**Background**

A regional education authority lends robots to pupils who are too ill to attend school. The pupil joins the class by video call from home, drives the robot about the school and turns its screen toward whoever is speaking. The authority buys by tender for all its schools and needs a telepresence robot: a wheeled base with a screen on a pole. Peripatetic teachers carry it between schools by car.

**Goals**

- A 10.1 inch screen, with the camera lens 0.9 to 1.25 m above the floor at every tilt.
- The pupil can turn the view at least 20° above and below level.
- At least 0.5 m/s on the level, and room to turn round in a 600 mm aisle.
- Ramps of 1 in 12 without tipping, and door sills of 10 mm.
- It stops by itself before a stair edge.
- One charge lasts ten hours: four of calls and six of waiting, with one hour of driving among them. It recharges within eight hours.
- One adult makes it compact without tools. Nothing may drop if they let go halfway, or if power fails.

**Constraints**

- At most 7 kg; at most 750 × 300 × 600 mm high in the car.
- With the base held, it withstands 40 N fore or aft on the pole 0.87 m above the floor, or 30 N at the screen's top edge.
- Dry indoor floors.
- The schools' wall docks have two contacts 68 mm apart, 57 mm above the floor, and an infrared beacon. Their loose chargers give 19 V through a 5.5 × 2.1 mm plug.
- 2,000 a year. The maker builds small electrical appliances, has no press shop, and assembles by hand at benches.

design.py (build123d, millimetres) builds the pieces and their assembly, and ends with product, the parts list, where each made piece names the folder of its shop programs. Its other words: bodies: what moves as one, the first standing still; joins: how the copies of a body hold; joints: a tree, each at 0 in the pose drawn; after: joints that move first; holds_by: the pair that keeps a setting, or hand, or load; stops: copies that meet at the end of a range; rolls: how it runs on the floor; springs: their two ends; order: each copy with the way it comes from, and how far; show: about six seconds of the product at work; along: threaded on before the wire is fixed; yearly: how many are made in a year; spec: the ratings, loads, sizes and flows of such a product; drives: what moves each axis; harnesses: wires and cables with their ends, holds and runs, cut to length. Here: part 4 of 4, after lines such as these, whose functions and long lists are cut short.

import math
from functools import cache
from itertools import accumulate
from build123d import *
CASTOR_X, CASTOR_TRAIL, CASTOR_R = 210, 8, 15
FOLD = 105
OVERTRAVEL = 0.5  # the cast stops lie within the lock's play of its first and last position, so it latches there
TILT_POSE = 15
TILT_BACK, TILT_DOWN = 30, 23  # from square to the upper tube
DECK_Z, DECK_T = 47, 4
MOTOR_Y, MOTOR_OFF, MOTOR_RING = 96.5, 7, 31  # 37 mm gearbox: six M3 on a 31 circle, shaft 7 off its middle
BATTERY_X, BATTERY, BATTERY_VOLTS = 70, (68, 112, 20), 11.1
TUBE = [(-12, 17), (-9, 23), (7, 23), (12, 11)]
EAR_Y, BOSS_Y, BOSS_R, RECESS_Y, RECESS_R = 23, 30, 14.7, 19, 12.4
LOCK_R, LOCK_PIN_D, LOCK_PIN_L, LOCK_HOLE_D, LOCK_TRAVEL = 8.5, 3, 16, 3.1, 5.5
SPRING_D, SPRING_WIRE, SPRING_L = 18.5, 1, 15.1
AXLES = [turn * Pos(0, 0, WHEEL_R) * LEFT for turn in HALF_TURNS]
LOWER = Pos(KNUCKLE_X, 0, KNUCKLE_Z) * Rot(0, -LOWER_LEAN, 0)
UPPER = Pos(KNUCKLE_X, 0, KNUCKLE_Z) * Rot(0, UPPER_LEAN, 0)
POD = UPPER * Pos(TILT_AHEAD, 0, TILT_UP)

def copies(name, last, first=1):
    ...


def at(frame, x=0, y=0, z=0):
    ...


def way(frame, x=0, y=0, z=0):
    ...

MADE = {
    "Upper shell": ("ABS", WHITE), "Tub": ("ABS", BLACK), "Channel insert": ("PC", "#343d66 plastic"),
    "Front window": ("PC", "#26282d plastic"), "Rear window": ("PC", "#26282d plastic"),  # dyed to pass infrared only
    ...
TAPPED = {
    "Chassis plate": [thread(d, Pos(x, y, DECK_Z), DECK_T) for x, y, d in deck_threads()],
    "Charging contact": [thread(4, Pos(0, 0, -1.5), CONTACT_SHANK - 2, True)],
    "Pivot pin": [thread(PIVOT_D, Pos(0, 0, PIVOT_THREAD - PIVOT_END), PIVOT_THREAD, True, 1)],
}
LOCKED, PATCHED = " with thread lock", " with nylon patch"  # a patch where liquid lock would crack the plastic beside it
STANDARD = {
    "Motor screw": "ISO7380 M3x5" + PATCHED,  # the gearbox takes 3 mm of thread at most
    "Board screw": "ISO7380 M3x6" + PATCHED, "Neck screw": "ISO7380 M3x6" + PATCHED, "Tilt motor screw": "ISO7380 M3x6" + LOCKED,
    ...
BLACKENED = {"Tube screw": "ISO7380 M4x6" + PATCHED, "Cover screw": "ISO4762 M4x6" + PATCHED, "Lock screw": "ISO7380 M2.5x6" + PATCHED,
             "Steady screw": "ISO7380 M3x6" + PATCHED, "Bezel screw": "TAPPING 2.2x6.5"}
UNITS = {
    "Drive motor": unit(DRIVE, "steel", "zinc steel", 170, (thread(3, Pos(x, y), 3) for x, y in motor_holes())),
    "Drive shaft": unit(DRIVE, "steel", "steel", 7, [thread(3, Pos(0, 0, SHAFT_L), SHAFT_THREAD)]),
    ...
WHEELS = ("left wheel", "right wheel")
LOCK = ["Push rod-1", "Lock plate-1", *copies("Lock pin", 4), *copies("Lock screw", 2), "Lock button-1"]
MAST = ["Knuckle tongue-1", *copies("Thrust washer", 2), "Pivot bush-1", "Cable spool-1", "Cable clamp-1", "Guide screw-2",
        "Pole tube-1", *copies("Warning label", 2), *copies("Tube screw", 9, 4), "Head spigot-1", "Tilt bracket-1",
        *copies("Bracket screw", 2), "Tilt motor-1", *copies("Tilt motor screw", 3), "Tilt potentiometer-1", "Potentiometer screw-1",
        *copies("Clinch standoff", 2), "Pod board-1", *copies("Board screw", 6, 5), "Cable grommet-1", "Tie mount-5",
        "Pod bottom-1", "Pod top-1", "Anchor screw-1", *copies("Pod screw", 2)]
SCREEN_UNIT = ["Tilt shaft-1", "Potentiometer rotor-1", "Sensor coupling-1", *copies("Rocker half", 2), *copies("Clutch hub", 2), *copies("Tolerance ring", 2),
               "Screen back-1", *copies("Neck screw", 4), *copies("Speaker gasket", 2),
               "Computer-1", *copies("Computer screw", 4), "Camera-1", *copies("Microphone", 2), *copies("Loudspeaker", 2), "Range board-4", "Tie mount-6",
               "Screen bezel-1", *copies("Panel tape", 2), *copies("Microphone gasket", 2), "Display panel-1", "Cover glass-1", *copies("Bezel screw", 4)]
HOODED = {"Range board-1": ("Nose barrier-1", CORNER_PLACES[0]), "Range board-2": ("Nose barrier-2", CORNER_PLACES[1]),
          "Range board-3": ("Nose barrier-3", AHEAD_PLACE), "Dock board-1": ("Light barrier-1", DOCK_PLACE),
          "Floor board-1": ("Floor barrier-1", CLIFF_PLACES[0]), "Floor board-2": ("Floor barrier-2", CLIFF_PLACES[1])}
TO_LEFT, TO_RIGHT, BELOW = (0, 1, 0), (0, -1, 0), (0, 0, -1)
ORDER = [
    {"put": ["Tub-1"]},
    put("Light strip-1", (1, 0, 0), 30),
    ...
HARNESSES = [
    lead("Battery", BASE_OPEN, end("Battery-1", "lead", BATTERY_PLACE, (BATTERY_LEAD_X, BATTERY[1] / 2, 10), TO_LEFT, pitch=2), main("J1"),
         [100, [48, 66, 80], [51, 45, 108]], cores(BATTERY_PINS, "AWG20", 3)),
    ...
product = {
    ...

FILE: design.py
    "pieces": {
        **{name: {"folder": name.lower().replace(" ", "_"), "material": material, "finish": finish, **({"threads": TAPPED[name]} if name in TAPPED else {})}
            for name, (material, finish) in MADE.items()},
        **{name: {"bought": size} for name, size in STANDARD.items()},
        **{name: {"bought": size, "finish": "blackened steel"} for name, size in BLACKENED.items()},
        "Guide screw": {"bought": "ISO10642 M2x12" + PATCHED, "finish": "stainless steel"},
        **UNITS,
    },
    "bodies": {
        "base": ["Chassis plate-1"],
        **{name: [*(f"{piece}-{k}" for piece in ("Drive shaft", "Wheel hub", "End washer", "End screw", "Set screw", "Wheel", "Tyre", "Wheel ring", "Wheel cap")),
            *copies("Wheel screw", 3 * k, 3 * k - 2)] for k, name in enumerate(WHEELS, 1)},
        "castor fork": ["Castor fork-1"], "castor wheel": ["Castor wheel-1"], "lock": LOCK, "mast": MAST, "screen": SCREEN_UNIT,
    },
    "joins": [
        *[[piece, "Tub-1", "glue"] for piece in ("Front window-1", "Rear window-1", "Light strip-1", "Nose board-1")],
        *[[barrier, board, "glue"] for board, (barrier, _) in HOODED.items()],
        ["Power switch-1", "Tub-1", "snap"], ["Foot grommet-1", "Pole foot-1", "press"], ["Channel insert-1", "Upper shell-1", "glue"],
        ["Battery pad-1", "Battery strap-1", "glue"],
        *[[f"{piece}-{k}", f"Wheel-{k}", how] for k in (1, 2) for piece, how in (("Tyre", "overmould"), ("Wheel cap", "snap"))],
        *[[f"Wheel well liner-{k}", f"Motor bracket-{k}", "glue"] for k in (1, 2)],
        *[[mount, "Chassis plate-1", "glue"] for mount in copies("Tie mount", 4)], ["Tie mount-5", "Tilt motor-1", "glue"],
        *[[pin, "Lock plate-1", "press"] for pin in copies("Lock pin", 4)],
        ["Pivot pin-1", "Knuckle fork-1", "press"], ["Pivot bush-1", "Knuckle tongue-1", "press"],
        *[[pin, "Knuckle fork-1", "press"] for pin in copies("Bush dowel", 2)],
        *[[f"Tolerance ring-{k}", f"{piece}-{k}", "press"] for k in (1, 2) for piece in ("Clutch hub", "Rocker half")],
        *[[lining, "Knuckle tongue-1", "glue"] for lining in copies("Thrust washer", 2)],
        ["Knuckle cap-1", "Knuckle fork-1", "glue"], ["Button ring-1", "Knuckle fork-1", "glue"],
        *[[label, "Pole tube-1", "glue"] for label in copies("Warning label", 2)],
        *[[standoff, "Tilt bracket-1", "press"] for standoff in copies("Clinch standoff", 2)],
        *[[piece, "Screen back-1", "glue"] for piece in ("Camera-1", *copies("Speaker gasket", 2), "Range board-4", "Tie mount-6")],
        *[[microphone, "Screen back-1", "press"] for microphone in copies("Microphone", 2)],
        *[[f"Loudspeaker-{k}", f"Speaker gasket-{k}", "glue"] for k in (1, 2)],
        *[[strip, "Screen bezel-1", "glue"] for strip in (*copies("Panel tape", 2), *copies("Microphone gasket", 2))],
        ["Display panel-1", "Panel tape-1", "glue"], ["Cover glass-1", "Panel tape-2", "glue"],
    ],
    "joints": [
        *[{"name": name, "type": "hinge", "on": "base", "moves": name, "at": at(axle, z=MOTOR_Y), "axis": TO_LEFT} for name, axle in zip(WHEELS, AXLES)],
        {"name": "castor swivel", "type": "hinge", "on": "base", "moves": "castor fork", "at": [CASTOR_X, 0, DECK_Z - DECK_T], "axis": [0, 0, 1]},
        {"name": "castor wheel", "type": "hinge", "on": "castor fork", "moves": "castor wheel", "at": [CASTOR_X - CASTOR_TRAIL, 0, CASTOR_R], "axis": TO_LEFT},
        {"name": "lock button", "type": "slide", "on": "base", "moves": "lock", "at": at(LOWER), "axis": TO_LEFT, "range": [0, LOCK_TRAVEL]},
        # The pins lock the fold at every 35 degrees from 0 to 105; the sprung linings hold the mast at any angle, and take up the pins' play
        {"name": "fold", "type": "hinge", "on": "base", "moves": "mast", "at": at(LOWER), "axis": TO_LEFT, "range": [-OVERTRAVEL, FOLD + OVERTRAVEL],
         "after": {"lock button": LOCK_TRAVEL}, "holds_by": ["Thrust washer-2", "Pressure bush-1"]},
        {"name": "head tilt", "type": "hinge", "on": "mast", "moves": "screen", "at": at(POD), "axis": TO_LEFT,
            "range": [TILT_POSE - TILT_BACK, TILT_POSE + TILT_DOWN]},
    ],
    "stops": [
        {"joint": "lock button", "at": 0, "between": ["Lock plate-1", "Knuckle fork-1"]},
        {"joint": "lock button", "at": LOCK_TRAVEL, "between": ["Lock button-1", "Knuckle fork-1"]},
        *[{"joint": "fold", "at": angle, "between": ["Knuckle tongue-1", "Knuckle fork-1"]} for angle in (-OVERTRAVEL, FOLD + OVERTRAVEL)],
    ],
    "springs": [{"copy": "Lock spring-1", "from": ["base", at(LOWER, y=-RECESS_Y)], "to": ["lock", at(LOWER, y=-RECESS_Y - SPRING_L)]}],
    "drives": [  # peaks at the bridges' current limits; speeds without load at 12 V (unlimited, the robot would make about 0.74 m/s on a full pack, 0.65 at 11.1 V)
        # The wheels' usual limit, 0.4 N m, lies under the 0.46 that would lift the castor in free acceleration; a reset falls back to it.
        # The controller raises it only to brake from forward travel, and when an edge holds the wheels under 0.1 m/s: 25 N of thrust climb 5 mm.
        # It speeds up at 0.7 m/s2, reverses at 0.25 m/s, turns on the spot at 30 degrees a second, keeps to 0.55 m/s,
        # to 0.4 with the screen tilted down and to 0.2 where only the steep beam sees the floor,
        # and cuts the drive at a sideways knock, a blocked turn or 6 degrees of pitch.
        *[{"joint": name, "by": [f"Drive motor-{k}", f"Drive shaft-{k}"], "rated": 0.35, "peak": 0.87, "speed": 600} for k, name in enumerate(WHEELS, 1)],
        {"joint": "head tilt", "by": ["Tilt motor-1", "Tilt shaft-1"], "rated": 1.5, "peak": 1.5, "speed": 18},
    ],
    "rolls": {"along": [1, 0, 0], "wheels": [["left wheel", "Tyre-1"], ["right wheel", "Tyre-2"], ["castor wheel", "Castor wheel-1"]]},
    "harnesses": HARNESSES,
    "order": ORDER,
    "show": [
        {"light": True, "seconds": 0.3},
        {"move": {"roll": 400}, "seconds": 1.2},
        {"move": {"head tilt": TILT_POSE - TILT_BACK}, "seconds": 1},
        {"move": {"head tilt": TILT_POSE, "roll": 150}, "seconds": 1.8},
        {"move": {"lock button": LOCK_TRAVEL}, "seconds": 0.3},
        {"move": {"fold": FOLD, "head tilt": 0}, "seconds": 1.5},
        {"move": {"fold": 0}, "seconds": 1.2},
        {"move": {"lock button": 0, "roll": 0}, "seconds": 0.7},
    ],
    # Ten hours of use: four of calls at 7 W and six of waiting at 3 W, with one of driving at 9 W more. Calls alone empty a new pack in eleven.
    "spec": {"size": [372, 270, 1100], "grams": 6000, "volts": BATTERY_VOLTS, "watts": 5.5, "run_hours": 10,
             "loads": [{"on": "Pole tube-1", "newtons": 40, "way": way(UPPER, x=1), "at": at(UPPER, TUBE[0][0], 0, 375)}]},  # 15 N m on the lock
}
